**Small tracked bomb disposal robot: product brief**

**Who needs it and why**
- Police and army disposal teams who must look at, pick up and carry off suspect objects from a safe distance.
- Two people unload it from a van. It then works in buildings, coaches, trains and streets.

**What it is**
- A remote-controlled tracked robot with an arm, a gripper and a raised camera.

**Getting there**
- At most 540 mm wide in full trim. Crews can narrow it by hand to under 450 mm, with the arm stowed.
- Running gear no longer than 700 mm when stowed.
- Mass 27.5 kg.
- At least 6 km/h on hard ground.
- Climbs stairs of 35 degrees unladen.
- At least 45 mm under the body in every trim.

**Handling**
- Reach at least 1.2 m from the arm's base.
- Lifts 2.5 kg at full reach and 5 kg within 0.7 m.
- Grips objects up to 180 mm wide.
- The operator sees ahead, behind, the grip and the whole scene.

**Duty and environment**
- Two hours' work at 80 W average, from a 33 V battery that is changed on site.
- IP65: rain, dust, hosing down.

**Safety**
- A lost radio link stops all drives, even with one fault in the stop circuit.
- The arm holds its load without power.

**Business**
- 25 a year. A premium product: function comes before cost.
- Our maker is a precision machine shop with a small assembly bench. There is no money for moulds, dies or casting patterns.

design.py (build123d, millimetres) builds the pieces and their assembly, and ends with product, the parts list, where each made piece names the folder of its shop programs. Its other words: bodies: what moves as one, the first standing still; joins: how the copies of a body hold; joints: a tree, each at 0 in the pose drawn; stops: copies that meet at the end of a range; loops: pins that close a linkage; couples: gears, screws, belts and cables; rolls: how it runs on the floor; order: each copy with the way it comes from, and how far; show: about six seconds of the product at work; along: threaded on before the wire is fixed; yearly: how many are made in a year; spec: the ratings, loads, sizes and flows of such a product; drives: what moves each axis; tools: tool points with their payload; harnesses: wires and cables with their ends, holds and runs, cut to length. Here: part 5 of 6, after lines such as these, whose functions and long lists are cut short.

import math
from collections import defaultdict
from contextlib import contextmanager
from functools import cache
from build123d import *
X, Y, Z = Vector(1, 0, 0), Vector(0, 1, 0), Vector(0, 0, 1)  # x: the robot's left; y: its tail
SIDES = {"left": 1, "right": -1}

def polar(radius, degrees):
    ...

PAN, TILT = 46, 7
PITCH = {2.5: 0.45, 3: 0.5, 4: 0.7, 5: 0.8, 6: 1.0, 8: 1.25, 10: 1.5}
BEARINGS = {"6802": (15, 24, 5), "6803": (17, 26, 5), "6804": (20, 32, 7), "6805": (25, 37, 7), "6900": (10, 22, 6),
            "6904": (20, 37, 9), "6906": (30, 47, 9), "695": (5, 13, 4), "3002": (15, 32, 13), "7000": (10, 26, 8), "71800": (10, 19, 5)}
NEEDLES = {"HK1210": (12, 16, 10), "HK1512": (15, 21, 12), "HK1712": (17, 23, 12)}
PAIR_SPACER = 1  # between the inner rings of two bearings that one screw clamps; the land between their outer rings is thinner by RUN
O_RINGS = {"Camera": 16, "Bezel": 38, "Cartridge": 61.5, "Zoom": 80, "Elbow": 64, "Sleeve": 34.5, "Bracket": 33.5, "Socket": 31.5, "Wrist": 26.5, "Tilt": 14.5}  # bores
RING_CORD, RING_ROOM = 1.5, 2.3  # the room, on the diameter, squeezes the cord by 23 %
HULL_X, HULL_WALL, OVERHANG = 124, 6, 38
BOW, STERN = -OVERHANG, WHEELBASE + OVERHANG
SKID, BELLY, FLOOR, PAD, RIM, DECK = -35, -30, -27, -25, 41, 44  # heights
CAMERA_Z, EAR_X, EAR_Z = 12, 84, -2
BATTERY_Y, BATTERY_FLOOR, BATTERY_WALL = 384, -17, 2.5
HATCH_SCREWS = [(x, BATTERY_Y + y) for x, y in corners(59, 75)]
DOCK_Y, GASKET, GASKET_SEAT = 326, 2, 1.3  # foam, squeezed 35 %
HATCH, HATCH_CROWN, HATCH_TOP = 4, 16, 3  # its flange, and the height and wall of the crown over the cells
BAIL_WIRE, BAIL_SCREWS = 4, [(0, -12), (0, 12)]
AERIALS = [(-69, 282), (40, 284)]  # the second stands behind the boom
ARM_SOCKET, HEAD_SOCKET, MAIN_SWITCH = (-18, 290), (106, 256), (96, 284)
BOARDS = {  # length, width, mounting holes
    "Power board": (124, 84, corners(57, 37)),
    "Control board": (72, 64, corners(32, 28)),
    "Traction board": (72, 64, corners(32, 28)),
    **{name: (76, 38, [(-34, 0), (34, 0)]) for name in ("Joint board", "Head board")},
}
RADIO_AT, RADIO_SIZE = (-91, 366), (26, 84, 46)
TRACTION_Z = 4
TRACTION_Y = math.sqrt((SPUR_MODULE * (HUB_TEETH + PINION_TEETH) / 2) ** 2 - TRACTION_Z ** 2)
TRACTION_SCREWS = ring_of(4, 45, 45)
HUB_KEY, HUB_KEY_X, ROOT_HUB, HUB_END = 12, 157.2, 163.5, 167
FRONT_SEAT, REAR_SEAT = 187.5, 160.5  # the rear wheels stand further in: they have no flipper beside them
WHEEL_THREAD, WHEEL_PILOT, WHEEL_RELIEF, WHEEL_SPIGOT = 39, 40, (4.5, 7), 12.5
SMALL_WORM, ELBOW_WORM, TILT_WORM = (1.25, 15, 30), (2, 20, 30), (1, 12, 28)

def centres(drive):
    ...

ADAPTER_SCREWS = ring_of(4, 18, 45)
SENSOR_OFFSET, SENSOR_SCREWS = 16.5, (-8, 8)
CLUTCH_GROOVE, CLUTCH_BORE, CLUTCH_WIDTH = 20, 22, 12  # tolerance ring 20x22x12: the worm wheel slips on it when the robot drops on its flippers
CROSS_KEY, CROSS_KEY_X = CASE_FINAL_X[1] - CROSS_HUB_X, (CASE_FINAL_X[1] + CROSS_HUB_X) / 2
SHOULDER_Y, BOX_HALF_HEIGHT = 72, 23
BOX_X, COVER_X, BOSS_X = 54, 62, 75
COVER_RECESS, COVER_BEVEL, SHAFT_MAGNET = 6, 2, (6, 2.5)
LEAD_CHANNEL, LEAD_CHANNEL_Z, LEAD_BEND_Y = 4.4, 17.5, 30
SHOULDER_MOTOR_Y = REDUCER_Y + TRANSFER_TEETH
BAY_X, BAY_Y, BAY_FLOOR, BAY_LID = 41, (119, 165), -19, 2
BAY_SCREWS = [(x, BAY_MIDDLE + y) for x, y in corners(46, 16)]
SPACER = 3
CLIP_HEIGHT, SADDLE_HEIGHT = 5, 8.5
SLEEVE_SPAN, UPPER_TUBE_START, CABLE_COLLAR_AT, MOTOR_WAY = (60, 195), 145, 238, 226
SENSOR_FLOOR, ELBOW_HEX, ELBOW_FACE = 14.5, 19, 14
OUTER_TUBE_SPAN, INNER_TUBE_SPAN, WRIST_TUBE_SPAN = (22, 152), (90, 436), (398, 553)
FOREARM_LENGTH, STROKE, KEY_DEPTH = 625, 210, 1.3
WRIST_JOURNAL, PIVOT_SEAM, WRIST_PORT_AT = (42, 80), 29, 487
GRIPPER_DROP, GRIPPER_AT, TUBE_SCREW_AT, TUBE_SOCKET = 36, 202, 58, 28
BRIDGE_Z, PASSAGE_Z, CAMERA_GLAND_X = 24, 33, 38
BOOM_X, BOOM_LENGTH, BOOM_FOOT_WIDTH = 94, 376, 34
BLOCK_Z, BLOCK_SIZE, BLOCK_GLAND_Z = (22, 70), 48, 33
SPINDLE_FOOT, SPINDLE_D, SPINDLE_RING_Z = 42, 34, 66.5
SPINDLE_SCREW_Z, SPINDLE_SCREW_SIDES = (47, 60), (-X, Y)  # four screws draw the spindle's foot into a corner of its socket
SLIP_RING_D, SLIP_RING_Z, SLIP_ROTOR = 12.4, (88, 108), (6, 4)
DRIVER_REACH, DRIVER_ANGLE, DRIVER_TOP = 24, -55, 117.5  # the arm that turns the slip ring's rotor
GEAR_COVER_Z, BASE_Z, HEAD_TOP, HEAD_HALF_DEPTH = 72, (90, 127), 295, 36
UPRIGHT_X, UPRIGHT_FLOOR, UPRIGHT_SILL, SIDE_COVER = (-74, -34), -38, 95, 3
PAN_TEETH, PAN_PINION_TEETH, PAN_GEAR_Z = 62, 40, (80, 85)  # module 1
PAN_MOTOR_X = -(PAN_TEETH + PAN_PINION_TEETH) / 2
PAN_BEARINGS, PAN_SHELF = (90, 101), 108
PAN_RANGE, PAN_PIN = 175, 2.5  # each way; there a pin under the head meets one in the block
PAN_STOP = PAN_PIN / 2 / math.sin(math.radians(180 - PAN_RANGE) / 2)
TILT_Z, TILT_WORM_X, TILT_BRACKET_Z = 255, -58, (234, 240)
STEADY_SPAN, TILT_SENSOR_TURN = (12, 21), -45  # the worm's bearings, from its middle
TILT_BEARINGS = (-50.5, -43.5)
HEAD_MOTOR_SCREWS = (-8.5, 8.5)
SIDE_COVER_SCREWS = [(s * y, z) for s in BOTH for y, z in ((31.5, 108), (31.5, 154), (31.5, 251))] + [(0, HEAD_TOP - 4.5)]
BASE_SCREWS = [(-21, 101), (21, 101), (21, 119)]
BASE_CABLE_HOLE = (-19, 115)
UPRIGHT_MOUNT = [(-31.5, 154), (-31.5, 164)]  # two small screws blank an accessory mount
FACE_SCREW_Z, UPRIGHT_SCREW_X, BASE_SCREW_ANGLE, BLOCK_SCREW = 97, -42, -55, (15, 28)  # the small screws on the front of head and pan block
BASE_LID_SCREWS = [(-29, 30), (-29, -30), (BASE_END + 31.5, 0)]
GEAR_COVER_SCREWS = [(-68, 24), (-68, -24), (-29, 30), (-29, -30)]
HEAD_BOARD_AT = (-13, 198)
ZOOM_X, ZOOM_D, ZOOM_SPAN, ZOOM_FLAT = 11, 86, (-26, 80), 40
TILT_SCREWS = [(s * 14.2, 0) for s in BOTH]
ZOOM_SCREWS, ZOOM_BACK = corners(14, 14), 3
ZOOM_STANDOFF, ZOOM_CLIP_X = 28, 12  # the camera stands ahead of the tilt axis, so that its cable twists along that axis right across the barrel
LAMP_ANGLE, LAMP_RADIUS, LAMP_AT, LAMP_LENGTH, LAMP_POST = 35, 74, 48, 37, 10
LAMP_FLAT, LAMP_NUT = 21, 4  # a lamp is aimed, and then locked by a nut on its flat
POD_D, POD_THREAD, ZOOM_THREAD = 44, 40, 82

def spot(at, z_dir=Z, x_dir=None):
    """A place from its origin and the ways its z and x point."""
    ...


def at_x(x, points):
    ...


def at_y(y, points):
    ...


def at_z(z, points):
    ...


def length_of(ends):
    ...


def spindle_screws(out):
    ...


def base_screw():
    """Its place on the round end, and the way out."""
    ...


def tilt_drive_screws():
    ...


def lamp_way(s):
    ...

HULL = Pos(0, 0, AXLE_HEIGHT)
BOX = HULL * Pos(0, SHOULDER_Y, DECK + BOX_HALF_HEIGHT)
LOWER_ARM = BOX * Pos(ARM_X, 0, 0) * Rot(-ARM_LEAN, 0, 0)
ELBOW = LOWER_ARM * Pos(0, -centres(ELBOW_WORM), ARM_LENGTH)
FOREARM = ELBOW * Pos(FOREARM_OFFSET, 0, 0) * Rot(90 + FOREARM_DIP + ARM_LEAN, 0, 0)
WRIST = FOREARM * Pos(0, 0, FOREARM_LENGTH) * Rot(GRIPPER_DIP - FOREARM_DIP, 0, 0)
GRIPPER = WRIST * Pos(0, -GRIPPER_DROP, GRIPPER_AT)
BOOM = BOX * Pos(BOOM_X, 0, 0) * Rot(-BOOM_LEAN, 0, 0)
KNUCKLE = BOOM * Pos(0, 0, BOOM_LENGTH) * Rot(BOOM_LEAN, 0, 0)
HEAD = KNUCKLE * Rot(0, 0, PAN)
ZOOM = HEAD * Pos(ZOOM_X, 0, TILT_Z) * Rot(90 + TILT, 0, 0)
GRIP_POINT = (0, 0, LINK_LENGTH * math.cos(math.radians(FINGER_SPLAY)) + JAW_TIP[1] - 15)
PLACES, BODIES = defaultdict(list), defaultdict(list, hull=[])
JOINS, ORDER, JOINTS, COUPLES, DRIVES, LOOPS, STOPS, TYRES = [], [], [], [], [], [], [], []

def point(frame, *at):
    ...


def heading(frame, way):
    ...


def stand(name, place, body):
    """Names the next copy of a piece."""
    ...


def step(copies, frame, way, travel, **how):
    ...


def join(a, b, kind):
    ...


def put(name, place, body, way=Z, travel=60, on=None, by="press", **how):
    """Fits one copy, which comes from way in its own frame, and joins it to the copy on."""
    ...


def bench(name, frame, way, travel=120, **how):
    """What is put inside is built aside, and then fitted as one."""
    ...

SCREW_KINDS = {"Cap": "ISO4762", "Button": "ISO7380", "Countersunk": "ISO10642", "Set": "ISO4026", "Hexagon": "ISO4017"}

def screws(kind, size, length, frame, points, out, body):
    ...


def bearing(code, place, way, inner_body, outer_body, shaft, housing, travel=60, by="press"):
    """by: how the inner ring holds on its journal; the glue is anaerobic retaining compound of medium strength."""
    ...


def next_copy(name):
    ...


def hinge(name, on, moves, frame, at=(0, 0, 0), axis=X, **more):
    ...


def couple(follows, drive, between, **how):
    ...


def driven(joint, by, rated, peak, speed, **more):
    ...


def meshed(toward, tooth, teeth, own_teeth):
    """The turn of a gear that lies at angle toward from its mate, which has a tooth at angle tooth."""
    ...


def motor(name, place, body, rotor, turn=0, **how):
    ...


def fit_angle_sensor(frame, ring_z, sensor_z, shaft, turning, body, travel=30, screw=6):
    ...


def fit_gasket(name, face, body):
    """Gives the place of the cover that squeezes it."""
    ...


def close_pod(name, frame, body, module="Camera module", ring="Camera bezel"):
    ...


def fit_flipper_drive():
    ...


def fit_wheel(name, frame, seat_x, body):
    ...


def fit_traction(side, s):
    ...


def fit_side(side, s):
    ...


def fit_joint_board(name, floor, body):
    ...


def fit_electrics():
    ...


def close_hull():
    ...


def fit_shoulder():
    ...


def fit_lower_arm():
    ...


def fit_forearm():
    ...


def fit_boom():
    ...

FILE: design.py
def fit_head():
    body, tilt_axis = "head", HEAD * spot((0, 0, TILT_Z), X, Y)
    with bench("head", HEAD, Z, 40):
        upright = put("Head upright", HEAD, body)
        base = put("Head base", HEAD, body, X, 20, upright, "glue")  # base and gear cover are bedded in anaerobic flange sealant: a gasket would let the pan gears' mesh move
        screws("Cap", 4, 10, HEAD, at_x(UPRIGHT_FLOOR, BASE_SCREWS), -X, body)
        bearing("6804", HEAD * Pos(0, 0, PAN_BEARINGS[0]), -Z, "knuckle", body, next_copy("Pan spindle"), base, 40)
        turn = meshed(180, -PAN, PAN_TEETH, PAN_PINION_TEETH) % (360 / PAN_PINION_TEETH) + 180
        pan = motor("Pan motor", HEAD * Pos(PAN_MOTOR_X, 0, UPRIGHT_SILL) * Rot(180, 0, 0), body, "pan pinion", -turn, path=[heading(HEAD, 22 * Z), heading(HEAD, -50 * X)])
        screws("Countersunk", 3, 8, HEAD, [(PAN_MOTOR_X, y, BASE_Z[0]) for y in HEAD_MOTOR_SCREWS], -Z, body)
        place = HEAD * Pos(PAN_MOTOR_X, 0, PAN_GEAR_Z[1]) * Rot(0, 0, turn) * Rot(180, 0, 0)
        pinion = put("Pan pinion", place, "pan pinion", Z, 20)
        screws("Set", 3, 4, place, [(5.5, 0, 7.75)], X, "pan pinion")
        spindle = put("Pan spindle", KNUCKLE, "knuckle", -Z, 40)
        bearing("6804", HEAD * Pos(0, 0, PAN_BEARINGS[1]), Z, "knuckle", body, spindle, base, 40)
        put("Circlip 20", KNUCKLE * Pos(0, 0, PAN_SHELF), "knuckle", Z, 30)
        for x in SENSOR_SCREWS:
            put("Board spacer", HEAD * Pos(x, SENSOR_OFFSET, PAN_SHELF), body)
        fit_angle_sensor(HEAD * Rot(0, 0, -90), PAN_SHELF + SPACER, PAN_SHELF + SPACER, spindle, "knuckle", body, screw=8)
        rings = [stand("Slip ring", KNUCKLE * Pos(0, 0, SLIP_RING_Z[0]), "knuckle"), stand("Slip ring rotor", HEAD * Pos(0, 0, SLIP_RING_Z[1]), body)]
        step(rings, HEAD, Z, 45)
        join(rings[0], spindle, "glue")
        driver = HEAD * Rot(0, 0, DRIVER_ANGLE)
        put("Rotor driver", driver, body, Z, 30, rings[1], "glue")  # in soft silicone, which spares the rotor's bearing
        screws("Cap", 3, 16, driver, [(DRIVER_REACH, 0, DRIVER_TOP)], Z, body)
        cover = put("Gear cover", HEAD, body, -Z, 60, base, "glue")
        join(cover, upright, "glue")
        head_pin = put("Dowel 2.5x6", HEAD * Pos(*polar(PAN_STOP, 225), BLOCK_Z[1] + 0.3), body, -Z, 30, cover)
        screws("Cap", 3, 12, HEAD, at_z(GEAR_COVER_Z + 11, GEAR_COVER_SCREWS), -Z, body)
        put("Pan seal", HEAD * Pos(0, 0, GEAR_COVER_Z), body, -Z, 40, cover)
        put("Socket O-ring", KNUCKLE * Pos(0, 0, SPINDLE_RING_Z), "knuckle", -Z, 40)
        for x, way in zip(TILT_BEARINGS, (-Z, Z)):
            bearing("6803", tilt_axis * Pos(0, 0, x), way, "zoom", body, "Tilt shaft-1", upright, 40, "glue")
        put("Tilt seal", tilt_axis * Pos(0, 0, UPRIGHT_FLOOR), body, Z, 20, upright)
        face = HEAD * Pos(TILT_WORM_X, centres(TILT_WORM), TILT_BRACKET_Z[0])
        turn = -90 - (90 + TILT) * TILT_WORM[2]
        middle = face * Pos(0, 0, TILT_Z - TILT_BRACKET_Z[0])
        with bench("tilt drive", HEAD, -X, 50):
            put("Tilt bracket", face, body)
            tilt = motor("Tilt motor", face, body, "tilt worm", turn)
            screws("Countersunk", 3, 10, face, [(0, y, length_of(TILT_BRACKET_Z)) for y in HEAD_MOTOR_SCREWS], Z, body)
            with bench("tilt steady", middle, Z, 30):  # pressed together before the worm goes on the motor's shaft
                steady, screw = put("Tilt steady", middle, body), next_copy("Tilt worm")
                spacer = middle * Pos(0, 0, STEADY_SPAN[0] + BEARINGS["695"][2])
                bearing("695", middle * Pos(0, 0, STEADY_SPAN[0]), -Z, "tilt worm", body, screw, steady, 20)
                put("Tilt worm", middle * Rot(0, 0, turn), "tilt worm", -Z, 20)
                put("Worm spacer", spacer, "tilt worm", Z, 20)
                bearing("695", spacer * Pos(0, 0, PAIR_SPACER), Z, "tilt worm", body, screw, steady, 20)
            screws("Set", 3, 4, middle * Rot(0, 0, turn), [(5.5, 0, -11.5)], X, "tilt worm")
            put("End washer", middle * Pos(0, 0, STEADY_SPAN[1]), "tilt worm", Z, 10)
            screws("Cap", 2.5, 6, middle, [(0, 0, STEADY_SPAN[1] + 1)], Z, "tilt worm")
        screws("Sealing countersunk", 3, 10, HEAD, at_x(UPRIGHT_X[1], tilt_drive_screws()), X, body)
        shaft_frame = tilt_axis * Rot(0, 0, 90 + TILT)
        with bench("zoom camera", HEAD, X, 50):
            put("Zoom barrel", ZOOM, "zoom")
            put("Tilt O-ring", shaft_frame * Pos(0, 0, ZOOM_X - ZOOM_FLAT + RING_ROOM / 4), "zoom", -Z, 20)
            shaft = put("Tilt shaft", shaft_frame, "zoom", -Z, 20)
            screws("Countersunk", 3, 8, shaft_frame, at_z(ZOOM_X - ZOOM_FLAT - 3, TILT_SCREWS), -Z, "zoom")
            with bench("camera block", ZOOM, Z, 130):
                back = ZOOM * Pos(0, 0, ZOOM_SPAN[0] + ZOOM_BACK + ZOOM_STANDOFF)
                camera = put("Zoom camera", back, "zoom")
                put("Fine clip", back * spot((ZOOM_CLIP_X, 0, 0), -Z, Y), "zoom", Z, 20, camera, "glue")
                step([stand("Camera standoff", back * Pos(*at), "zoom") for at in at_z(-ZOOM_STANDOFF, ZOOM_SCREWS)], back, -Z, 20)
            screws("Sealing countersunk", 3, 8, ZOOM, at_z(ZOOM_SPAN[0], ZOOM_SCREWS), -Z, "zoom")
            for side, s in SIDES.items():
                lamp = ZOOM * spot(lamp_way(s) * LAMP_RADIUS + Z * (LAMP_AT + LAMP_LENGTH), Z, -lamp_way(s))
                put("Lamp nipple", ZOOM * spot(lamp_way(s) * ZOOM_D / 2 + Z * (LAMP_AT + LAMP_POST), lamp_way(s), Z), "zoom", Z, 20)
                put("Lamp nut", lamp * spot((LAMP_FLAT + LAMP_NUT, 0, LAMP_POST - LAMP_LENGTH), -X, Z), "zoom", Z, 20)
                put("Lamp pod", lamp, "zoom", -X, 20)
                close_pod(side + " lamp", lamp, "zoom", "Lamp module", "Lamp bezel")
            put("Zoom O-ring", ZOOM * Pos(0, 0, ZOOM_SPAN[1] + 1), "zoom", Z, 20)
            with bench("zoom bezel", ZOOM, Z, 40):
                ring = put("Zoom bezel", ZOOM * Pos(0, 0, ZOOM_SPAN[1]), "zoom")
                put("Zoom window", ZOOM * Pos(0, 0, ZOOM_SPAN[1] + 14), "zoom", -Z, 30, ring, "glue")
        tower = tilt_axis * Pos(0, 0, TILT_BEARINGS[0]) * Rot(0, 0, TILT_SENSOR_TURN) * Rot(180, 0, 0)
        put("Shim 17", tower, "zoom", Z, 30)
        fit_angle_sensor(tower, 1, 0, shaft, "zoom", body)
        wheel_frame = shaft_frame * Pos(0, 0, TILT_WORM_X) * Rot(180, 0, 0)
        wheel = put("Tilt wheel", wheel_frame, "zoom", Z, 30, lead=math.pi * TILT_WORM[1] * TILT_WORM[2], at=point(wheel_frame, 0, 0, 0))
        screws("Set", 3, 4, wheel_frame, [(12, 0, 6)], X, "zoom")
        put("Small clip", HEAD * spot((-62, 2.5 - HEAD_HALF_DEPTH, 136), Y), body, -X, 30, upright, "glue")
        fit_joint_board("Head board", HEAD * spot((UPRIGHT_FLOOR, *HEAD_BOARD_AT), -X, -Z), body)
    for out in SPINDLE_SCREW_SIDES:
        screws("Sealing button", 4, 14, KNUCKLE, spindle_screws(out), out, "knuckle")
    screws("Button", 3, 6, HEAD, at_x(UPRIGHT_X[1], UPRIGHT_MOUNT), X, body)
    screws("Button", 3, 6, KNUCKLE, at_y(-BLOCK_SIZE / 2, [BLOCK_SCREW]), -Y, "knuckle")
    for at, out in (((UPRIGHT_SCREW_X, -HEAD_HALF_DEPTH, FACE_SCREW_Z), -Y), base_screw()):
        screws("Button", 3, 6, HEAD, [at], out, body)
    top = fit_gasket("Base gasket", HEAD * Pos(0, 0, BASE_Z[1]), body)
    put("Base lid", top, body, Z, 20)
    screws("Button", 3, 8, top, at_z(2, BASE_LID_SCREWS), Z, body)
    side = fit_gasket("Side gasket", HEAD * spot((UPRIGHT_X[0], 0, 0), -X, -Y), body)
    put("Side cover", side, body, Z, 20)
    screws("Countersunk", 3, 8, side, at_z(SIDE_COVER, SIDE_COVER_SCREWS), Z, body)
    hinge("pan", "knuckle", body, KNUCKLE, (0, 0, PAN_BEARINGS[1]), Z, range=[-PAN_RANGE - PAN, PAN_RANGE - PAN])
    STOPS.extend({"joint": "pan", "at": end, "between": [head_pin, "Dowel 2.5x6-1"]} for end in JOINTS[-1]["range"])
    hinge("pan pinion", body, "pan pinion", HEAD, (PAN_MOTOR_X, 0, UPRIGHT_SILL), Z)
    hinge("tilt", body, "zoom", HEAD, (UPRIGHT_FLOOR, 0, TILT_Z), range=[-90 - TILT, 60 - TILT])
    hinge("tilt worm", body, "tilt worm", face, axis=Z)
    couple("pan pinion", "pan", [pinion, spindle], ratio=PAN_TEETH / PAN_PINION_TEETH)
    couple("tilt worm", "tilt", [screw, wheel], ratio=-TILT_WORM[2])
    driven("pan", pan, 1.2, 2, 60)
    driven("tilt", tilt, 1.2, 2, 60)


def finish_off():
    top = fit_gasket("Bay gasket", BOX * Pos(0, 0, BOX_HALF_HEIGHT), "hull")
    put("Bay lid", top, "hull", Z, 20)
    screws("Button", 3, 8, top, at_z(BAY_LID, BAY_SCREWS), Z, "hull")
    for k, (side, s) in enumerate(SIDES.items()):
        fit_wheel(side + " front tyre", PLACES["Wheel pulley"][k], FRONT_SEAT, side + " front wheel")
        fit_wheel(side + " rear tyre", PLACES["Rear hub"][k], REAR_SEAT, side + " rear wheel")
    deck, bay = HULL * Pos(0, 0, DECK), HULL * Pos(0, BATTERY_Y, 0)
    for at in AERIALS:
        put("Aerial", deck * Pos(*at), "hull", Z, 20)
    for at, turn in ((ARM_SOCKET, 0), (HEAD_SOCKET, -90)):
        put("Angled plug", deck * Pos(*at) * Rot(0, 0, turn), "hull", Z, 14)
    put("Hatch gasket", bay * Pos(0, 0, DECK - GASKET_SEAT), "hull", Z, 20)
    with bench("battery", HULL, Z, 80):
        case = put("Battery case", bay, "hull")
        put("Cell pack", bay * Pos(0, 0, BATTERY_FLOOR + 2), "hull", Z, 80)
        with bench("battery hatch", HULL, Z, 20):
            hatch = put("Battery hatch", bay * Pos(0, 0, DECK), "hull", on=case, by="glue")
            pivot = bay * Pos(0, 0, DECK + HATCH_CROWN + BAIL_WIRE / 2)
            handle = [stand("Bail saddle", bay * Pos(0, 0, DECK + HATCH_CROWN), "hull"), stand("Bail", pivot, "bail")]
            step(handle, bay, Z, 20)
            screws("Sealing countersunk", 3, 8, bay, at_z(DECK + HATCH_CROWN - HATCH_TOP, BAIL_SCREWS), -Z, "hull")
    hinge("bail", "hull", "bail", pivot, axis=-Y, range=[0, 180], holds_by="hand")
    STOPS.extend({"joint": "bail", "at": end, "between": [handle[1], hatch]} for end in JOINTS[-1]["range"])
    step([stand("Thumb screw", deck * Pos(x, y, HATCH), "hull") for x, y in HATCH_SCREWS], deck, Z, 20)
    grip = point(GRIPPER, *GRIP_POINT)
    put("Suspect object", Pos(*grip), "gripper", Z, 40)


put("Hull", HULL, "hull")
fit_electrics()
fit_flipper_drive()
for side_name, side_sign in SIDES.items():
    fit_traction(side_name, side_sign)
close_hull()
fit_shoulder()
fit_lower_arm()
fit_forearm()
fit_boom()
fit_head()
for side_name, side_sign in SIDES.items():
    fit_side(side_name, side_sign)
finish_off()

# ================================================================ wiring
# Rails      33 V   cell pack -> dock -> 20 A fuse -> main switch; 15 A
#            VM     33 V through the stop relay (RUN, held by the controller's watchdog) and, in series, the stop transistors (ENABLE, held by the radio's own line);
#                   each opens by itself when the link is lost or the console's stop button is pressed;
#                   slow fuses of 10 A to each traction board, 6 A to the arm, 3 A to the flippers, 2 A to the head
#            VB     VM through 0.5 A on each driver board, for its brakes
#            +12V   3 A from the power board's converter, ahead of the relay: cameras, radio and controllers stay on after a stop; a PTC in each branch
# Traction   motors (6 A, 12 A peak), Hall sensors, brakes     Traction board-1, -2      harnesses "... phases", "... Halls and brake"
# Flippers   motor (1.5 A, limit 2.1), angle sensor            Joint board-1 J2          "Flipper drive"
# Shoulder   motor (1.6 A, limit 2.1), brake, angle sensor     Joint board-2 J2          "Shoulder drive"
# Elbow      motor (1.5 A, limit 1.9), brake, angle sensor     Joint board-2 J3          "Arm", "Elbow motor"
# Gripper    motor (0.5 A, limit 0.75), camera                 Joint board-2 J4          "Arm", "Gripper", "Gripper motor"; the grip is set by the current
# Head       the bus, through the slip ring on the pan axis    Head board-1 J1           "Head feed", "Head bus"
#            pan and tilt motors (0.2 A), angle sensors        Head board-1 J2, J3       "Pan drive", "Tilt drive"
#            zoom camera, lamps                                Head board-1 J4           "Zoom camera"
# Hull       drive cameras, microphones, speaker, radio        Control board-1           "Bow", "Stern", "Radio"
# The bus is pinned as M12 Y-coded, IEC 61076-2-113: data on 1 to 4 (CAN pair, video and its screen), power on 5 to 8.

HARNESSES = []
THIN, FINE, LIGHT, SUPPLE, HEAVY, MAIN = "AWG30 PTFE", "AWG28 PTFE", "AWG24 PTFE", "AWG24 silicone", "AWG16 silicone", "AWG12 PTFE"
WRIST_PLUG_AT, ELBOW_PLUG_AT, GRIPPER_PLUG_AT = 410, 118, 64  # along their tubes; each pair comes out into the open when the joint beside it is parted


def header(board, reference, **more):
    return {"board": board, "ref": reference, "keyed": "label", **more}


def end(on, by, frame, at, out, row=None, **more):
    return {"on": on, "by": by, "at": point(frame, *at), "out": heading(frame, Vector(out).normalized()), **({"row": heading(frame, row)} if row else {}), **more}


def place_of(copy):
    name, number = copy.rsplit("-", 1)
    return PLACES[name][int(number) - 1]


def leads(copy, at, out=-Z, row=X, pitch=1):
    """Where a unit's own wires leave it, in its own coordinates."""
    return end(copy, "lead", place_of(copy), at, out, row, pitch=pitch)


def tags(copy, at, by="solder", out=-Z, row=X, pitch=3, after=None):
    """Solder tags or a socket on a unit, which is wired after threading and before it is shut in."""
    return end(copy, by, place_of(copy), at, out, row, pitch=pitch, after=after or copy, fitted_in_place=True)


def inline(on, by, frame, at, out, mate, **more):
    """One half of a pair that lies loose in a tube."""
    return end(on, by, frame, at, out, X, mates=mate, fitted_in_place=True, **more)


def clamped(copy, at, along):
    return {"by": copy, "at": point(place_of(copy), *at), "along": heading(place_of(copy), along)}


def gland(number, name="Gland"):
    return clamped(f"{name}-{number}", (0, 0, 5), Z)


def fork(frame, at, along):
    return {"at": point(frame, *at), "along": heading(frame, Vector(along).normalized())}


def stuck(on, frame, at, along, **more):
    return {"by": "glue", "on": on, **fork(frame, at, along), **more}


def tied(on, frame, at, along=Z):
    return {"tie": on, **fork(frame, at, along)}


def via(frame, *points):
    return [point(frame, *at) for at in points]


def slack(frame, radius, start, stop, turns):
    """Spare length inside a tube; its jacket is shrunk on a mandrel, and so keeps the coil."""
    steps = 8 * turns
    return via(frame, *((*polar(radius * min(4, k, steps - k) / 4, 45 * k), start + (stop - start) * k / steps) for k in range(steps + 1)))


def jacketed(*run, **more):
    """Adhesive-lined, and blocked between the wires where a gland or bush grips it."""
    return {"via": list(run), "cover": "shrink", **more}


def cores(a, b, size, wires, first=1, far=1):
    """Wires from pin first of end a onward to pin far of end b onward; wires: (net, colour, amps)."""
    return [[net, f"{a}.{first + k}", f"{b}.{far + k}", f"{size} {colour}", amps] for k, (net, colour, amps) in enumerate(wires)]


def cable(a, b, kind, diameter, wires, first=1, far=1):
    return {"kind": kind, "d": diameter, "from": a, "to": b, "cores": [[net, str(first + k), str(far + k), colour, amps] for k, (net, colour, amps) in enumerate(wires)]}


def coax(a, b, first, far, video="VIDEO", screen="GND"):
    return cable(a, b, "75 ohm micro coax 2x0.05, torsion-rated robot cable", 1.2, [(video, "white", 0.01), (screen, "black", 0.01)], first, far)


def can_pair(a, b, first=1):
    return cable(a, b, "2x0.08 twisted pair, torsion-rated robot cable", 1.6, [("CANH", "yellow", 0.05), ("CANL", "green", 0.05)], first, first)


def motor_pair(k, amps):
    return [(f"M{k}A", "red", amps), (f"M{k}B", "blue", amps)]


def sensor_four(k):
    return [("+3V3", "orange", 0.02), ("GND", "black", 0.02), (f"S{k}A", "yellow", 0.01), (f"S{k}B", "green", 0.01)]


def brake_pair(k):
    return [("VB", "brown", 0.12), (f"BRAKE{k}", "violet", 0.12)]


def supply_pair(amps, plus="+12V", minus="RETURN"):
    return [(plus, "orange", amps), (minus, "black", amps)]


def bus(a, b, size, amps, branch=None):
    """Its wires and its cables; under the deck its nets bear the name of their branch."""
    rail, logic, video, back = (f"VM_{branch}", f"12V_{branch}", f"VIDEO_{branch}", "GND") if branch else ("VM", "+12V", "VIDEO", "RETURN")
    return {"wires": cores(a, b, size, [(rail, "red", amps), ("GND", "black", amps)], 5, 5) + cores(a, b, FINE, supply_pair(0.4, logic, back), 7, 7),
            "cables": [can_pair(a, b), coax(a, b, 3, 3, video, back)]}


def harness(name, after, ends, runs, wires, holds=None, **more):
    HARNESSES.append({"name": name, "after": after, "ends": ends, "holds": holds or {}, "runs": runs, "wires": wires, **more})


def link(name, a, b, length, points, wires, cover=None, **more):
    run = ["a", length, *via(HULL, *points), "b"]
    harness(name, "Lid seal-1", {"a": a, "b": b}, [{"via": run, "cover": cover} if cover else run], wires, **more)


def wire_hull():
    power, control, last = "Power board-1", "Control board-1", "Lid seal-1"
    link("Battery", header(power, "J1"), end("Battery dock-1", "solder", HULL, (0, DOCK_Y - 8, FLOOR + 5), -Y, -X, pitch=5), 95, [(0, 273, 24), (0, 288, 14), (0, 298, -12)],
         cores("a", "b", MAIN, [("GND", "black", 15), ("VBAT", "red", 15)]))
    link("Main switch", header(power, "J2"), end("Main switch-1", "solder", place_of("Main switch-1"), (0, 0, -20), -Z, Y, pitch=5), 265,
         [(-84, 264, 27), (-84, 290, 24), (-50, 303, 22), (10, 303, 24), (60, 302, 12), (90, 292, 6)], cores("a", "b", MAIN, [("SWITCHED", "brown", 15), ("FUSED", "red", 15)]))
    link("Control", header(power, "J5"), header(control, "J1"), 60, [(25, 246, 12)],
         cores("a", "b", LIGHT, supply_pair(1.2, minus="GND")) + cores("a", "b", FINE, [("RUN", "violet", 0.1), ("CHARGE", "grey", 0.01), ("RAIL", "red", 0.01)], 5, 5)
         + cores("a", "b", FINE, [("ENABLE", "brown", 0.01)], 12, 12),
         cables=[can_pair("a", "b", 3), coax("a", "b", 8, 8, "VIDEO_ARM"), coax("a", "b", 10, 10, "VIDEO_HEAD")])
    link("Flipper bus", header(power, "J6"), header("Joint board-1", "J1"), 60, [(24, 209, 18)],
         cores("a", "b", "AWG22 PTFE", [("VM_FLIPPERS>VM", "red", 1.5), ("GND", "black", 1.5), ("12V_FLIPPERS>+12V", "orange", 0.05)], 3, 5), cables=[can_pair("a", "b")])
    for k, (name, size, amps, length, points) in enumerate((("ARM", "AWG20 PTFE", 3.9, 98, [(-30, 257, 19), (-29, 270, 11), (-22, 284, 10)]),
                                                            ("HEAD", LIGHT, 0.7, 160, [(6, 228, 16), (45, 233, 20), (96, 248, 8)])), 1):
        link(name.title() + " socket", header(power, f"J{6 + k}"), leads(f"Deck socket-{k}", (0, 0, -10), row=Y, pitch=1.2), length, points, **bus("a", "b", size, amps, name))
    for k, (side, s) in enumerate(SIDES.items()):
        side, board, drive = side.title(), f"Traction board-{k + 1}", f"Traction motor-{k + 1}"
        link(side + " supply", header(power, f"J{3 + k}"), header(board, "J1"), (95, 70)[k], ([(14, 195, 22), (40, 172, 24)], [(-74, 176, 22)])[k],
             cores("a", "b", HEAVY, [("GND", "black", 6), (f"VM_{side.upper()}>VM", "red", 6)]))
        link(side + " bus", header(power, f"J{9 + k}"), header(board, "J2"), (145, 55)[k], ([(-16, 184, 4), (10, 169, -4), (60, 168, -4), (82, 164, 4)], [(-49, 177, 6)])[k],
             cores("a", "b", FINE, [("CANH", "yellow", 0.05), ("CANL", "green", 0.05), ("GND", "black", 0.05)]), "twisted")
        axis = HULL * Pos(0, TRACTION_Y, TRACTION_Z) * Rot(20, 0, 0)
        link(side + " phases", header(board, "J3"), end(drive, "lead", axis, (s * 57, 30, 0), Y, X, pitch=3), 47, [(s * 64, 101, 17)],
             cores("a", "b", "AWG18 silicone", [("U", "yellow", 6), ("V", "green", 6), ("W", "blue", 6)]))
        link(side + " Halls and brake", header(board, "J4"), end(drive, "lead", axis, (s * 25, 25, 0), Y, X, pitch=1), (125, 75)[k], ([(90, 124, 8), (45, 120, 12), (27, 98, 17)], [(-32, 112, 14)])[k],
             cores("a", "b", FINE, [*supply_pair(0.03, "+3V3", "GND"), ("HALL_U", "yellow", 0.01), ("HALL_V", "green", 0.01), ("HALL_W", "blue", 0.01), ("VB", "red", 0.22), ("BRAKE", "violet", 0.22)]))
    harness("Flipper drive", last, {"board": header("Joint board-1", "J2"), "motor": leads("Flipper motor-1", (12.5, 0, -82), X, Z, 2), "sensor": tags("Angle sensor-1", (0, 0, 4), out=Z, pitch=1)},
            [["board", 95, *via(HULL, (54, 199, 6), (30, 186, 0), (6, 181, 0)), "motor"], ["board", 125, *via(HULL, (55, 196, 10), (28, 174, 6), (15, 150, -14)), "tray"],
             ["tray", 130, *via(HULL, (15, 112, -22), (22, 100, -23), (23, 50, -24)), "floor"], ["floor", 55, *via(HULL, (37, -6, -22), (42, -16, -8)), "sensor"]],
            cores("board", "motor", SUPPLE, motor_pair(1, 1.5)) + cores("board", "sensor", FINE, sensor_four(1), 3),
            {"tray": stuck("Board tray-1", HULL, (12, 130, FLOOR + 3.1), -Y), "floor": stuck("Hull-1", HULL, (32, 12, FLOOR + 1.1), -Y)})
    harness("Bow", last, {"board": header(control, "J3"), "camera": tags("Camera module-1", (0, 0, 0), "PicoBlade 4", row=Y),
                          "left": tags("Microphone-1", (0, 0, -HULL_WALL), row=Y), "right": tags("Microphone-2", (0, 0, -HULL_WALL), row=Y)},
            [["board", 150, *via(HULL, (47, 222, 6), (28, 217, -6), (22, 195, -18), (12, 172, -20)), "tray"], ["tray", 130, *via(HULL, (-15, 112, -22), (-23, 100, -23), (-24, 50, -24)), "floor"],
             ["floor", 95, *via(HULL, (-34, -14, -18), (-30, -27, 2), (-12, -29.5, 12)), "camera"], ["floor", 90, *via(HULL, (-45, -16, -20), (-78, -18, -6)), "right"],
             ["floor", 170, *via(HULL, (-29, -20, -21), (-16, -29.5, -19), (18, -29.5, -19), (50, -21, -16), (78, -18, -6)), "left"]],
            cores("board", "camera", FINE, supply_pair(0.2, "12V_FRONT", "GND")) + cores("board", "left", FINE, [("MIC_L", "blue", 0.01), ("GND", "black", 0.01)], 5)
            + cores("board", "right", FINE, [("MIC_R", "grey", 0.01), ("GND", "black", 0.01)], 7),
            {"tray": stuck("Board tray-1", HULL, (-10, 130, FLOOR + 3.5), -Y), "floor": stuck("Hull-1", HULL, (-32, 12, FLOOR + 1.5), -Y)}, cables=[coax("board", "camera", 3, 3, "VIDEO_FRONT")])
    harness("Stern", last, {"board": header(control, "J4"), "camera": tags("Camera module-2", (0, 0, 0), "PicoBlade 4", row=Y), "speaker": tags("Speaker-1", (0, 0, -HULL_WALL))},
            [["board", 70, *via(HULL, (84, 287, 2), (83, 302, -14)), "near"], ["near", 101, "far"], ["far", 58, *via(HULL, (84, 455, -6)), "speaker"],
             ["far", 132, *via(HULL, (80, 456, -20), (50, 460, -6), (10, 461, 11)), "camera"]],
            cores("board", "camera", FINE, supply_pair(0.2, "12V_REAR", "GND")) + cores("board", "speaker", FINE, [("SPEAKER", "blue", 0.35), ("GND", "black", 0.35)], 5),
            {name: stuck("Hull-1", HULL, (84, y, FLOOR + 1.3), Y) for name, y in (("near", 325), ("far", 425))}, cables=[coax("board", "camera", 3, 3, "VIDEO_REAR")])
    radio, front = place_of("Radio-1"), -RADIO_SIZE[1] / 2
    signals = [(net, colour, 0.01) for net, colour in (("TX", "yellow"), ("RX", "green"), ("AUDIO_UP", "blue"), ("AUDIO_DOWN", "grey"), ("LINK", "violet"))]
    harness("Radio", last, {"board": header(control, "J2"), "radio": end("Radio-1", "JST PH 9", radio, (0, front, 10), -Y, X)},
            [["board", 110, *via(HULL, (52, 287, 3), (44, 299, -16), (10, 294, -25)), "floor"], ["floor", 86, *via(HULL, (-84, 300, -19)), "radio"]],
            cores("board", "radio", LIGHT, supply_pair(0.7, minus="GND")) + cores("board", "radio", FINE, signals, 5, 5),
            {"floor": stuck("Hull-1", HULL, (-25, 296, FLOOR + 1.6), -X)}, cables=[coax("board", "radio", 3, 3)])
    for k, (x, length, points) in enumerate(((-6, 98, [(-97, 284, 6), (-84, 274, 2), (-71, 280, 12)]), (6, 180, [(-80, 292, 6), (-50, 284, -4), (8, 281, -6), (37, 284, 8)])), 1):
        harness(f"Aerial {k}", last, {"radio": end("Radio-1", "SMA", radio, (x, front, 34), -Y), "socket": leads(f"Aerial socket-{k}", (0, 0, -8))},
                [["radio", length, *via(HULL, *points), "socket"]], [], cables=[{"kind": "coax RG178", "d": 1.8, "from": "radio", "to": "socket", "amps": 0.1}])


def plugged(k, **more):
    return end(f"Deck socket-{k}", "M12 8", place_of(f"Angled plug-{k}"), (24, 0, 24), X, drawn=f"Angled plug-{k}", amps=6, **more)  # the rating of its power pins


def wire_arm():
    board, threaded = "Joint board-2", {"fitted_in_place": True}
    harness("Arm feed", "Gland-1", {"plug": plugged(1), "board": header(board, "J1", **threaded)},
            [jacketed("plug", 62, *via(BOX, (20, 211, 5)), "gland"), ["gland", 60, *via(BOX, (26, 139, 14)), "board"]], holds={"gland": gland(1)}, **bus("plug", "board", "AWG20 PTFE", 3.9))
    harness("Shoulder drive", "Gland-1", {"board": header(board, "J2", **threaded), "motor": end("Shoulder motor-1", "lead", BOX, (-12, SHOULDER_MOTOR_Y + 15.2, 5), (0, 3, 1), X, pitch=1.5),
                                          "sensor": tags("Shaft sensor-1", (4.5, 3, 2.5), out=(1, 1.5, 0), row=Z, pitch=0.8)},
            [["board", 38, *via(BOX, (0, 131, 6), (-9, 128, 9)), "motor"], ["board", 100, *via(BOX, (7, 126, 10), (26, 110, 10), (48, 104, 10), (57, 94, 16)), "rear"], ["rear", 42, "front"],
             ["front", 37, *via(BOX, (58, LEAD_BEND_Y, LEAD_CHANNEL_Z), (57.5, 15, 10.5)), "sensor"]],
            cores("board", "motor", SUPPLE, motor_pair(1, 1.6)) + cores("board", "sensor", THIN, sensor_four(1), 3) + cores("board", "motor", FINE, brake_pair(1), 7, 3),
            {name: stuck("Boom cover-1", BOX, (BOX_X + COVER_RECESS - 1, y, LEAD_CHANNEL_Z), -Y, after="Shaft sensor-1") for name, y in (("rear", 80), ("front", 38))})
    back, command, mounted = centres(ELBOW_WORM) + 19, [("COMMAND", "grey", 0.01)], {"after": "@elbow"}
    harness("Elbow motor", "Arm tube-1", {"motor": leads("Elbow motor-1", (0, 0, -114), row=Y), "plug": inline("Arm sleeve-1", "Micro-Fit 2x2", LOWER_ARM, (11, 0, ELBOW_PLUG_AT), Z, "Arm.elbow motor")},
            [["motor", 145, "plug"]], cores("plug", "motor", LIGHT, motor_pair(2, 1.5)) + cores("plug", "motor", THIN, brake_pair(2), 3, 3))
    harness("Arm", "Small clip-1",
            {"elbow port": header(board, "J3", **threaded, **mounted), "gripper port": header(board, "J4", **threaded, **mounted),
             "elbow motor": inline("Arm sleeve-1", "Micro-Fit 2x2", LOWER_ARM, (11, 0, ELBOW_PLUG_AT), -Z, "Elbow motor.plug"),
             "screen": {"by": "strip", "body": "lower arm", **fork(ELBOW, (27, 12, -4), (0, -2, 5))}, "sensor": tags("Angle sensor-2", (-4.5, 3, 2.5), out=(-1, 2, 0), row=Z, pitch=0.8),
             "wrist": inline("Wrist tube-1", "Micro-Fit 2x4", FOREARM, (0, -5, WRIST_PLUG_AT), -Z, "Gripper.wrist")},
            [["elbow port", 70, *via(BOX, (-26, 132, 10)), "box"], ["gripper port", 55, *via(BOX, (-26, 139, 5)), "box"],
             jacketed("box", 135, *via(BOX, (-34, 204, 10), (-58, 203, 12), (-66, 172, 8)), "cover"), jacketed("cover", 69, "side"),
             jacketed("side", 215, *via(BOX, (-66, 22, 28), (-64, 2, 48), (-68, 24, 72)), "root"),
             jacketed("root", 118, *via(LOWER_ARM, (23, -7, 150), (22, -18, 182), (12, -26, 203)), "saddle"),
             jacketed("saddle", 62, *via(LOWER_ARM, (0, -26, 255)), "middle"),
             jacketed("middle", 125, *via(LOWER_ARM, (-8, -21, 302), (-21, -10, 294), (-26, 0, 262), (-30, 0, 236)), "tube"),
             ["tube", 168, *via(LOWER_ARM, (-6, 0, MOTOR_WAY - 8), (-9, 0, 160), (-9, 0, ELBOW_PLUG_AT - 12), (1, 0, ELBOW_PLUG_AT - 24)), "elbow motor"],
             jacketed("middle", 62, *via(LOWER_ARM, (15, -15, 310)), "top"),
             jacketed("top", 90, *via(ELBOW, (26, 32, -50)), "screen"), jacketed("screen", 72, *via(ELBOW, (30, 4, 14), (21, 0, 18), (17, -10, 19), (17, -21, 10)), "sensor"),
             jacketed("top", 108, *via(ELBOW, (26, back - 10, -56), (22, back + 4, -32), (6, back + 5, -15)), "elbow"),
             jacketed("elbow", 400, *via(FOREARM, (-10, -22, -42), (-45, 0, -28), (-74, 6, -48), (-50, 0, -78), (-12, 0, -66), (0, 0, -26)), "bung"),  # the loop feeds the telescope
             jacketed("bung", 390, *slack(FOREARM, 10, 110, WRIST_PLUG_AT - 22, 4), "wrist", dressed=True)],
            cores("elbow port", "elbow motor", LIGHT, motor_pair(2, 1.5)) + cores("elbow port", "elbow motor", THIN, brake_pair(2), 7, 3) + cores("screen", "sensor", THIN, sensor_four(2))
            + cores("gripper port", "wrist", "AWG26 silicone", motor_pair(3, 0.5) + supply_pair(0.2)) + cores("gripper port", "wrist", "AWG28 silicone", command, 7, 7),
            {"box": gland(1, "Arm gland") | mounted, "cover": stuck("Arm cover-1", BOX, (-COVER_X - 3, 130, 6), -Y) | mounted,
             "side": clamped("Cable clip-1", (0, 0, CLIP_HEIGHT), Y) | mounted, "root": tied("Arm sleeve-1", LOWER_ARM, (*polar(23, 0), 115)) | mounted, "saddle": clamped("Cable saddle-1", (0, 0, SADDLE_HEIGHT), Y),
             "middle": tied("Arm tube-1", LOWER_ARM, (0, -20.5, 285)), "tube": clamped("Lead bush-2", (0, 0, 1.5), Z), "top": tied("Arm tube-1", LOWER_ARM, (20.5, 0, 334)),
             "elbow": clamped("Small clip-1", (0, 0, CLIP_HEIGHT), Y), "bung": clamped("Tube plug-1", (0, 0, 2.5), Z) | {"after": "@inner tube"}},
            cables=[cable("elbow port", "screen", "4x0.05 screened robot cable", 2.2, sensor_four(2), 3), coax("gripper port", "wrist", 5, 5, screen="RETURN")])
    barrel = WRIST * Pos(0, -GRIPPER_DROP, GRIPPER_PLUG_AT)
    harness("Gripper motor", "Motor tube-1", {"motor": leads("Gripper motor-1", (0, 0, -72), pitch=2), "plug": inline("Motor tube-1", "Micro-Fit 2x1", barrel, (0, -8, 0), -Z, "Gripper.motor")},
            [["motor", 85, *via(barrel, (-6, 0, 27), (-11, 0, 14), (-11, 0, -12), (-6, 0, -19)), "plug"]], cores("plug", "motor", "AWG26 silicone", motor_pair(3, 0.5)))
    harness("Gripper", "Bracket O-ring-1",
            {"wrist": inline("Wrist tube-1", "Micro-Fit 2x4", FOREARM, (0, -5, WRIST_PLUG_AT), Z, "Arm.wrist"),
             "motor": inline("Motor tube-1", "Micro-Fit 2x1", barrel, (0, -8, 0), Z, "Gripper motor.plug"), "camera": tags("Camera module-3", (0, 0, 0), "PicoBlade 5")},
            [jacketed("wrist", 345, *slack(FOREARM, 8.5, WRIST_PLUG_AT + 22, WRIST_TUBE_SPAN[1], 3), *via(FOREARM, (0, 0, FOREARM_LENGTH - 16), (4, 0, FOREARM_LENGTH - 4), (16, 0, FOREARM_LENGTH)), "pivot", dressed=True),
             jacketed("pivot", 105, *via(WRIST, (120, -8, 7), (118, -29, 27)), "bracket"),
             ["bracket", 140, *via(WRIST, (18, -GRIPPER_DROP, PASSAGE_Z)), *via(barrel, (11, 0, -22), (11, 0, 14), (6, 0, 21)), "motor"], ["bracket", 58, *via(WRIST, (46, -GRIPPER_DROP, PASSAGE_Z - 1)), "outlet"],
             jacketed("outlet", 135, *via(WRIST, (44, -32, 78), (56, -8, 82), (44, 10, 57), (14, 12, 51)), "barrel"), ["barrel", 50, "camera"]],
            cores("wrist", "motor", "AWG26 silicone", motor_pair(3, 0.5)) + cores("wrist", "camera", "AWG26 silicone", supply_pair(0.2), 3) + cores("wrist", "camera", "AWG28 silicone", command, 7, 5),
            {"pivot": gland(2), "bracket": gland(3), "outlet": gland(1, "Camera gland"), "barrel": gland(2, "Camera gland") | {"after": "@grip camera"}}, cables=[coax("wrist", "camera", 5, 3, screen="RETURN")])

def wire_head():
    board = "Head board-1"

    def round_boom(*turns):
        return [point(BOOM, *polar(radius, angle), along) for along, angle, radius in turns]

    harness("Head feed", "@head", {"plug": plugged(2, fitted_in_place=True), "stator": leads("Slip ring-1", (0, 0, 0), pitch=0.6)},
            [jacketed("plug", 200, *via(BOX, (BOOM_X + 12, 100, 2), (BOOM_X + 22, 66, 22)), "foot"),
             jacketed("foot", 322, *round_boom((138, -70, 20), (156, -140, 20), (168, -210, 20), (164, -280, 20), (160, -350, 20), (170, -420, 20), (188, -490, 20), (205, -560, 20), (230, -630, 20)), "neck"),
             jacketed("neck", 250, *round_boom((315, -55, 24), (350, -110, 24)), *via(KNUCKLE, (-22, 5, 8), (-24, 45, 10), (-12, 68, 26)), "gland"),
             ["gland", 78, *via(KNUCKLE, (0, 4, BLOCK_GLAND_Z + 6), (0, 0, 60)), "stator"]],
            holds={"foot": tied("Boom tube-1", BOOM, (18.7, 0, 100)), "neck": tied("Boom tube-1", BOOM, (18.7, 0, 275)), "gland": gland(4)}, **bus("plug", "stator", SUPPLE, 0.7))
    harness("Head bus", "@head", {"rotor": leads("Slip ring rotor-1", (0, 0, SLIP_ROTOR[1]), Z, pitch=0.6), "board": header(board, "J1", fitted_in_place=True)},
            [["rotor", 95, *via(HEAD, (-7, -4, 122), (-19, -16, 119), (-40, *BASE_CABLE_HOLE)), "upright"], ["upright", 65, *via(HEAD, (-64, -24, 158), (-70, -11, 171)), "board"]],
            holds={"upright": clamped("Small clip-2", (0, 0, CLIP_HEIGHT), Y)}, **bus("rotor", "board", SUPPLE, 0.7))
    drives = {"Pan": ((75, [(-60, -2, 193), (-62, -14, 180), (-56, -10, 160)]),
                      (235, [(-58, 6, 192), (-56, 22, 170), (-50, 20, 150), (-66, 8, 132), (-64, -14, 124), (-44, -18, 118), (-24, -16, 118), (-19, 6, 120), (-8, 26, 117)])),
              "Tilt": ((95, [(-62, 1, 220), (-70, 4, 196), (-68, 10, 172), (-60, 18, 170)]), (80, [(-60, -6, 225), (-62, -22, 240), (-60, -25, 258), (-61, -17, 267)]))}
    for k, (name, ((motor_length, motor_way), (sensor_length, sensor_way))) in enumerate(drives.items(), 1):
        sensor = tags("Angle sensor-3", (-4.5, 0, 2.5), out=-X, row=Y, pitch=1) if name == "Pan" else tags("Angle sensor-4", (0, 0, 4), out=Z, row=Y, pitch=1)
        harness(name + " drive", "@head", {"board": header(board, f"J{k + 1}", fitted_in_place=True), "motor": leads(name + " motor-1", (0, 0, -52)), "sensor": sensor},
                [["board", motor_length, *via(HEAD, *motor_way), "motor"], {"via": ["board", sensor_length, *via(HEAD, *sensor_way), "sensor"], "cover": "twisted"}],
                cores("board", "motor", FINE, motor_pair(k, 0.2)) + cores("board", "sensor", THIN, sensor_four(k), 3))
    lamps = {side: via(ZOOM, (26, 4, 5), (26, 14, 24), *([(12, 28, 44)] if s < 0 else []), *(lamp_way(s) * r + Z * (LAMP_AT + LAMP_POST + z) for r, z in ((34, -3), (45, 0), (62, 0), (LAMP_RADIUS, 10))))
             for side, s in SIDES.items()}
    harness("Zoom camera", "@head", {"board": header(board, "J4", fitted_in_place=True), "camera": tags("Zoom camera-1", (21, -6, 30), "PicoBlade 5", X, Y),
                                     "left": tags("Lamp module-1", (0, 0, 0), row=Y, after="Lamp pod-1"), "right": tags("Lamp module-2", (0, 0, 0), row=Y, after="Lamp pod-2")},
            [["board", 142, *via(HEAD, (-64, -8, 224), (-71, -4, 240), (-69, 0, TILT_Z - 1), (-50, 0, TILT_Z)), "barrel"], ["barrel", 55, *via(ZOOM, (33, -3, 17)), "camera"],
             ["barrel", 140, *lamps["left"], "left"], ["barrel", 162, *lamps["right"], "right"]],
            [wire for side in SIDES for wire in cores("board", side, THIN, motor_pair(3, 0.1))]
            + cores("board", "camera", THIN, supply_pair(0.35), 3) + cores("board", "camera", THIN, [("COMMAND", "grey", 0.01)], 7, 5),
            {"barrel": clamped("Fine clip-1", (0, 0, CLIP_HEIGHT), Y) | {"after": "Fine clip-1"}}, cables=[coax("board", "camera", 5, 3, screen="RETURN")])


wire_hull()
wire_arm()
wire_head()

# ================================================================ the parts list

AL, HARD_AL, SHEET_AL, STEEL, BRONZE = "aluminium 6061-T6", "aluminium 7075-T6", "aluminium 5052-H32", "alloy steel 42CrMo4", "phosphor bronze"
CASE_STEEL = "case-hardening steel 16MnCr5"
BLACK, OLIVE, GREY, TAN = "#24272d anodised aluminium", "#394040 paint", "#37383b paint", "#b98f42 plastic"
MADE = {
    (AL, OLIVE): ["Hull", "Deck lid", "Battery hatch", "Shoulder box", "Arm cover", "Boom cover"],
    (AL, BLACK): ["Drive camera base", "Grip camera barrel", "Lamp pod", "Camera bezel", "Lamp bezel", "Zoom bezel", "Hub cartridge", "Root pulley", "Jack block",
                  "Rear hub", "Rim", "Wheel nut", "Tip pulley", "Shoulder cap", "Arm sleeve", "Arm tube", "Arm collar", "Tube collar", "Telescope collar",
                  "Wrist collar", "Elbow housing", "Elbow cover", "Forearm socket", "Outer tube", "Wrist tube", "Wrist head", "Wrist bracket", "Gripper body",
                  "Motor tube", "Link spacer", "Camera clamp", "Boom foot", "Boom tube", "Boom top", "Zoom barrel"],
    (AL, GREY): ["Pan block", "Head base", "Gear cover", "Head upright", "Side cover"],
    (AL, "#7c808c anodised aluminium"): ["Inner tube"],
    (AL, "aluminium"): ["Motor bracket", "Flipper gearcase", "Gearcase plate", "Motor adapter", "Motor plate", "Tilt bracket", "Tilt steady", "Wrist cap"],
    (HARD_AL, BLACK): ["Wheel pulley", "Rear axle", "Flipper frame", "Tip carrier", "Arm root", "Wrist pivot", "Finger link", "Jaw", "Pan spindle", "Tilt shaft"],
    (SHEET_AL, "aluminium"): ["Board tray"],
    (SHEET_AL, OLIVE): ["Bay lid"],
    (SHEET_AL, GREY): ["Base lid", "Sensor cap"],
    (STEEL, "blackened steel"): ["Traction pinion", "Front hub", "Elbow shaft", "Tilt worm", "Transfer gear"],
    (CASE_STEEL, "blackened steel"): ["Shoulder shaft"],
    (CASE_STEEL, "steel"): ["Shoulder pinion", "Shoulder gear", "Shoulder layshaft", "Cross gear", "Flipper layshaft", "Flipper gear", "Flipper pinion", "Elbow worm"],
    ("stainless steel 420", "stainless steel"): ["Worm"],
    ("stainless steel 304", "stainless steel"): ["Keyed washer", "Jaw pin", "Tip axle"],
    ("hardened shaft steel", "steel"): ["Flipper shaft"],
    (BRONZE, "bronze"): ["Tilt wheel", "Pan pinion"],
    ("acetal (POM)", "black plastic"): ["Main pulley", "Guide bush"],
    ("PA12", OLIVE): ["Nose"],
    ("PA12", "black plastic"): ["Battery case", "Wheel shroud", "Rotor driver"],
    ("rubber EPDM", "black rubber"): ["Jaw pad", "Bay gasket", "Sensor gasket", "Base gasket", "Side gasket"],
    ("foam", "black rubber"): ["Hatch gasket"],  # closed-cell EPDM
    ("FR4", "green plastic"): list(BOARDS),
}


def thread(male, diameter, pitch, start, end):
    return {"male": male, "d": diameter, "pitch": pitch, "from": list(start), "to": list(end)}


def axial(male, diameter, pitch, z0, z1):
    return thread(male, diameter, pitch, (0, 0, z0), (0, 0, z1))


def tapped(points, size, z0, z1):
    return [thread(False, size, PITCH[size], (x, y, z0), (x, y, z1)) for x, y in points]


def unit(name, grams, finish="steel", material="steel", threads=(), **more):
    return {"bought": name, "grams": grams, "finish": finish, "material": material, **({"threads": list(threads)} if threads else {}), **more}


def seal(name, grams):
    return unit(name, grams, "black rubber", "rubber NBR")


def stock_wheel(drive, bore, grams):
    """Throated wheels take a hob made to their worm, so they come from a gear maker's stock, which finishes the bore."""
    module, worm_d, teeth = drive
    return unit(f"throated worm wheel CuSn12Ni, module {module}, {teeth} teeth, for a ZA worm of {worm_d} mm; {bore}", grams, "bronze", BRONZE)


TRACTION_MOTOR = "brushless gear motor 36 V 200 W, planetary 18:1, with Hall sensors and spring-applied brake 0.8 N m"
FLIPPER_MOTOR = "DC gear motor 26 mm 36 V 50 W, planetary 16:1, 2.2 N m"
ELBOW_MOTOR = "DC gear motor 26 mm 36 V 50 W, planetary 100:1, 4.5 N m, with power-off brake 0.1 N m"
GRIPPER_MOTOR = "DC gear motor 26 mm 36 V 15 W, planetary 83:1, with a sealed shaft"
HEAD_MOTOR = "DC gear motor 25 mm 36 V 4 W"
SHOULDER_MOTOR = "DC motor 32 mm 36 V 60 W with power-off brake"
REDUCER = "planetary reducer 42 mm, four stages, 323:1, 18 N m, 25 N m peak, shaft with a hexagon of 10"
SLIP_RING = "capsule slip ring 12.4x20, eight gold rings of 2 A, for video and data"
PIECES = {name: {"folder": name.lower().replace(" ", "_"), "material": material, "finish": finish} for (material, finish), names in MADE.items() for name in names}
for piece_names, planned in ((("Drive camera base", "Grip camera barrel", "Lamp pod"), axial(True, POD_THREAD, 1, 2, 8)), (("Camera bezel", "Lamp bezel"), axial(False, POD_THREAD, 1, 2, 7)),
                             (("Zoom barrel",), axial(True, ZOOM_THREAD, 1, ZOOM_SPAN[1] + 2, ZOOM_SPAN[1] + 8)), (("Zoom bezel",), axial(False, ZOOM_THREAD, 1, 2, 7)),
                             (("Wheel pulley",), axial(True, WHEEL_THREAD, 1.5, FRONT_SEAT + WHEEL_RELIEF[1], FRONT_SEAT + WHEEL_SPIGOT)), (("Rear hub",), axial(True, WHEEL_THREAD, 1.5, REAR_SEAT + WHEEL_RELIEF[1], REAR_SEAT + WHEEL_SPIGOT)),
                             (("Wheel nut",), axial(False, WHEEL_THREAD, 1.5, 1.5, 9)), (("Drive camera base",), axial(True, 16, 1, -10, -6)),
                             (("Wrist cap",), axial(True, 20, 1, -8, -2)), (("Wrist pivot",), axial(False, 20, 1, WRIST_JOURNAL[1] - 10, WRIST_JOURNAL[1])),
                             *((("Hull",), thread(False, 16, 1, (0, y, CAMERA_Z), (0, y + s * HULL_WALL, CAMERA_Z))) for y, s in ((BOW, 1), (STERN, -1)))):
    for piece_name in piece_names:
        PIECES[piece_name].setdefault("threads", []).append(planned)
PIECES |= {name: {"bought": f"{SCREW_KINDS[name.split()[0]]} {name.split()[2]}", "finish": "stainless steel"} for name in PLACES if name.split()[0] in SCREW_KINDS}
PIECES |= {name: {"bought": f"{SCREW_KINDS[name.split()[1].title()]} {name.split()[3]} self-sealing with an O-ring under its head", "finish": "stainless steel"} for name in PLACES if name.startswith("Sealing")}
PIECES |= {f"Bearing {code} {ring}": {"bought": f"BEARING {code}"} for code in ("6802", "6803", "6804", "6805", "6900", "695") for ring in ("inner", "outer")}
PIECES |= {f"Bearing {code} {ring}": unit(f"{kind} ball bearing {code}, {'x'.join(map(str, BEARINGS[code]))}", round(share * grams, 1))
           for code, kind, grams in (("6904", "sealed", 36), ("6906", "sealed", 48), ("71800", "sealed angular contact", 5), ("7000", "angular contact", 19),
                                     ("3002", "sealed double-row angular contact", 44)) for ring, share in (("inner", 0.3), ("outer", 0.7))}
PIECES |= {name: {"bought": "ISO2338 " + name.split()[1]} for name in PLACES if name.startswith("Dowel")}
PIECES |= {
    "Countersunk screw M3x20": {"bought": "ISO10642 M3x20 class 10.9", "finish": "blackened steel"},  # their clamp holds the reducer against its torque
    "Hexagon screw M8x40": {"bought": "ISO4017 M8x40 class 8.8", "finish": "blackened steel"},  # its clamp holds the boom's foot
    "Nut M4": {"bought": "ISO4032 M4", "finish": "stainless steel"},
    "Clinch nut": {"bought": "CLINCH M3"},
    "Standoff": {"bought": "STANDOFF M3x8"},
    **{f"Washer M{d}": {"bought": f"ISO7089 M{d}", "finish": "stainless steel"} for d in (4, 5, 8)},
    **{f"{name} O-ring": {"bought": f"ORING {bore}x{RING_CORD}"} for name, bore in O_RINGS.items()},
    "Large washer M6": unit("washer ISO 7093 M6", 3, "stainless steel"),
    "Heavy washer M8": unit("tempered washer DIN 6340, 8.4x23x4", 11, "blackened steel"),
    "End washer": unit("hardened washer 2.7x7x1", 0.3),
    "Worm spacer": unit("ground spacer ring 5x7x1", 0.15),
    "Tip spacer": unit("ground spacer ring 10x13x1", 0.4, "stainless steel"),
    "Shim 15": unit("support ring 15x20x1.5", 1.6),
    "Shim 17": unit("shim ring 17x20x1", 0.7),
    "Spacer ring": unit("spacer ring 17x20x2.5", 1.7),
    "Board spacer": unit("nylon spacer 3.2x6x3", 0.1, "white plastic", "PA6"),
    **{f"Key 5x{length}": unit(f"parallel key DIN 6885 A 5x5x{length}", round(0.18 * length, 1)) for length in (HUB_KEY, CROSS_KEY)},
    "Foot stop pin": unit("hardened dowel ISO 8734 6x16", 3.5),
    "Knuckle stop pin": unit("hardened dowel ISO 8734 5x12", 1.8),
    "Nylon screw": unit("nylon set screw M4x6", 0.1, "black plastic", "PA6", [axial(True, 4, 0.7, 0, -6)]),
    **{f"Circlip {d}": unit(f"circlip DIN 471 {d}", d * d / 400, "blackened steel", "spring steel", flexible=True) for d in (17, 20, 28, 30)},
    "Bore circlip 32": unit("circlip DIN 472 32", 2.2, "blackened steel", "spring steel", flexible=True),
    **{f"Needle bearing {code}": unit(f"drawn cup needle bearing {code}, {'x'.join(map(str, NEEDLES[code]))}", grams) for code, grams in zip(NEEDLES, (5, 11, 12))},
    "Flipper wheel": stock_wheel(SMALL_WORM, f"bore {CLUTCH_BORE}", 81),
    "Clutch ring": unit(f"tolerance ring {CLUTCH_GROOVE}x{CLUTCH_BORE}x{CLUTCH_WIDTH}, torque limiter that slips at 24 N m", 2.4, "steel", "spring steel", flexible=True),
    "Finger wheel": stock_wheel(SMALL_WORM, "bore 6, pin hole 4", 102),
    "Elbow wheel": stock_wheel(ELBOW_WORM, f"hexagon {ELBOW_HEX}", 319),
    "Thrust washer": unit("hardened thrust washer AS1730, 17x30x1", 3.7),
    "Gearcase bush": unit("wrapped plain bush with PTFE lining, 12x14x5", 1.5),
    "Spacer sleeve": unit("spacer sleeve 17x19x21", 9),
    "Shaft magnet": unit("encoder magnet 6x2.5, magnetised across", 0.5, "nickel"),
    "Shaft sensor": unit("absolute magnetic angle sensor, on-axis, 3.3 V, I2C", 2, "black plastic", "plastic"),
    "Hub bush": unit("wrapped plain bush with PTFE lining, 17x19x15", 6),
    "Flipper seal": seal("shaft seal 17x23x3", 1),
    "Friction washer": unit("friction lining washer 16x42x2", 4, "dark grey plastic", "phenolic laminate"),
    "Knuckle lining": unit("friction lining washer 14x36x1", 1.3, "dark grey plastic", "phenolic laminate"),
    "Lid seal": seal("O-ring cord 2.5 mm, vulcanised to a ring", 9),
    "Hub seal": seal("shaft seal 30x47x6", 10),
    "Shoulder seal": seal("shaft seal 25x32x4", 2),
    "Elbow seal": seal("shaft seal 28x37x4", 3),
    "Pan seal": seal("shaft seal 35x42x4", 2),
    "Tilt seal": seal("shaft seal 20x26x4", 1),
    "Tyre": unit("knobbed tyre 190x70 with foam insert", 360, "black rubber", "rubber NR"),
    "Main track": unit("polyurethane timing belt 34 T20/1320 with welded cleats", 480, TAN, "TPU"),
    "Flipper track": unit("polyurethane timing belt 26 T10/820 with welded cleats", 170, TAN, "TPU"),
    "Traction motor": unit(TRACTION_MOTOR, 930, "black paint", threads=tapped(TRACTION_SCREWS, 4, 0, -10)),
    "Traction motor shaft": unit(TRACTION_MOTOR, 24),
    "Flipper motor": unit(FLIPPER_MOTOR, 230, "black paint", threads=tapped(ADAPTER_SCREWS, 2.5, 0, -6)),
    "Flipper motor shaft": unit(FLIPPER_MOTOR, 6),
    "Elbow motor": unit(ELBOW_MOTOR, 285, "black paint", threads=tapped(ADAPTER_SCREWS, 2.5, 0, -6)),
    "Elbow motor shaft": unit(ELBOW_MOTOR, 6),
    "Gripper motor": unit(GRIPPER_MOTOR, 150, "black paint", threads=tapped(ADAPTER_SCREWS, 2.5, 0, -6)),
    "Gripper motor shaft": unit(GRIPPER_MOTOR, 6),
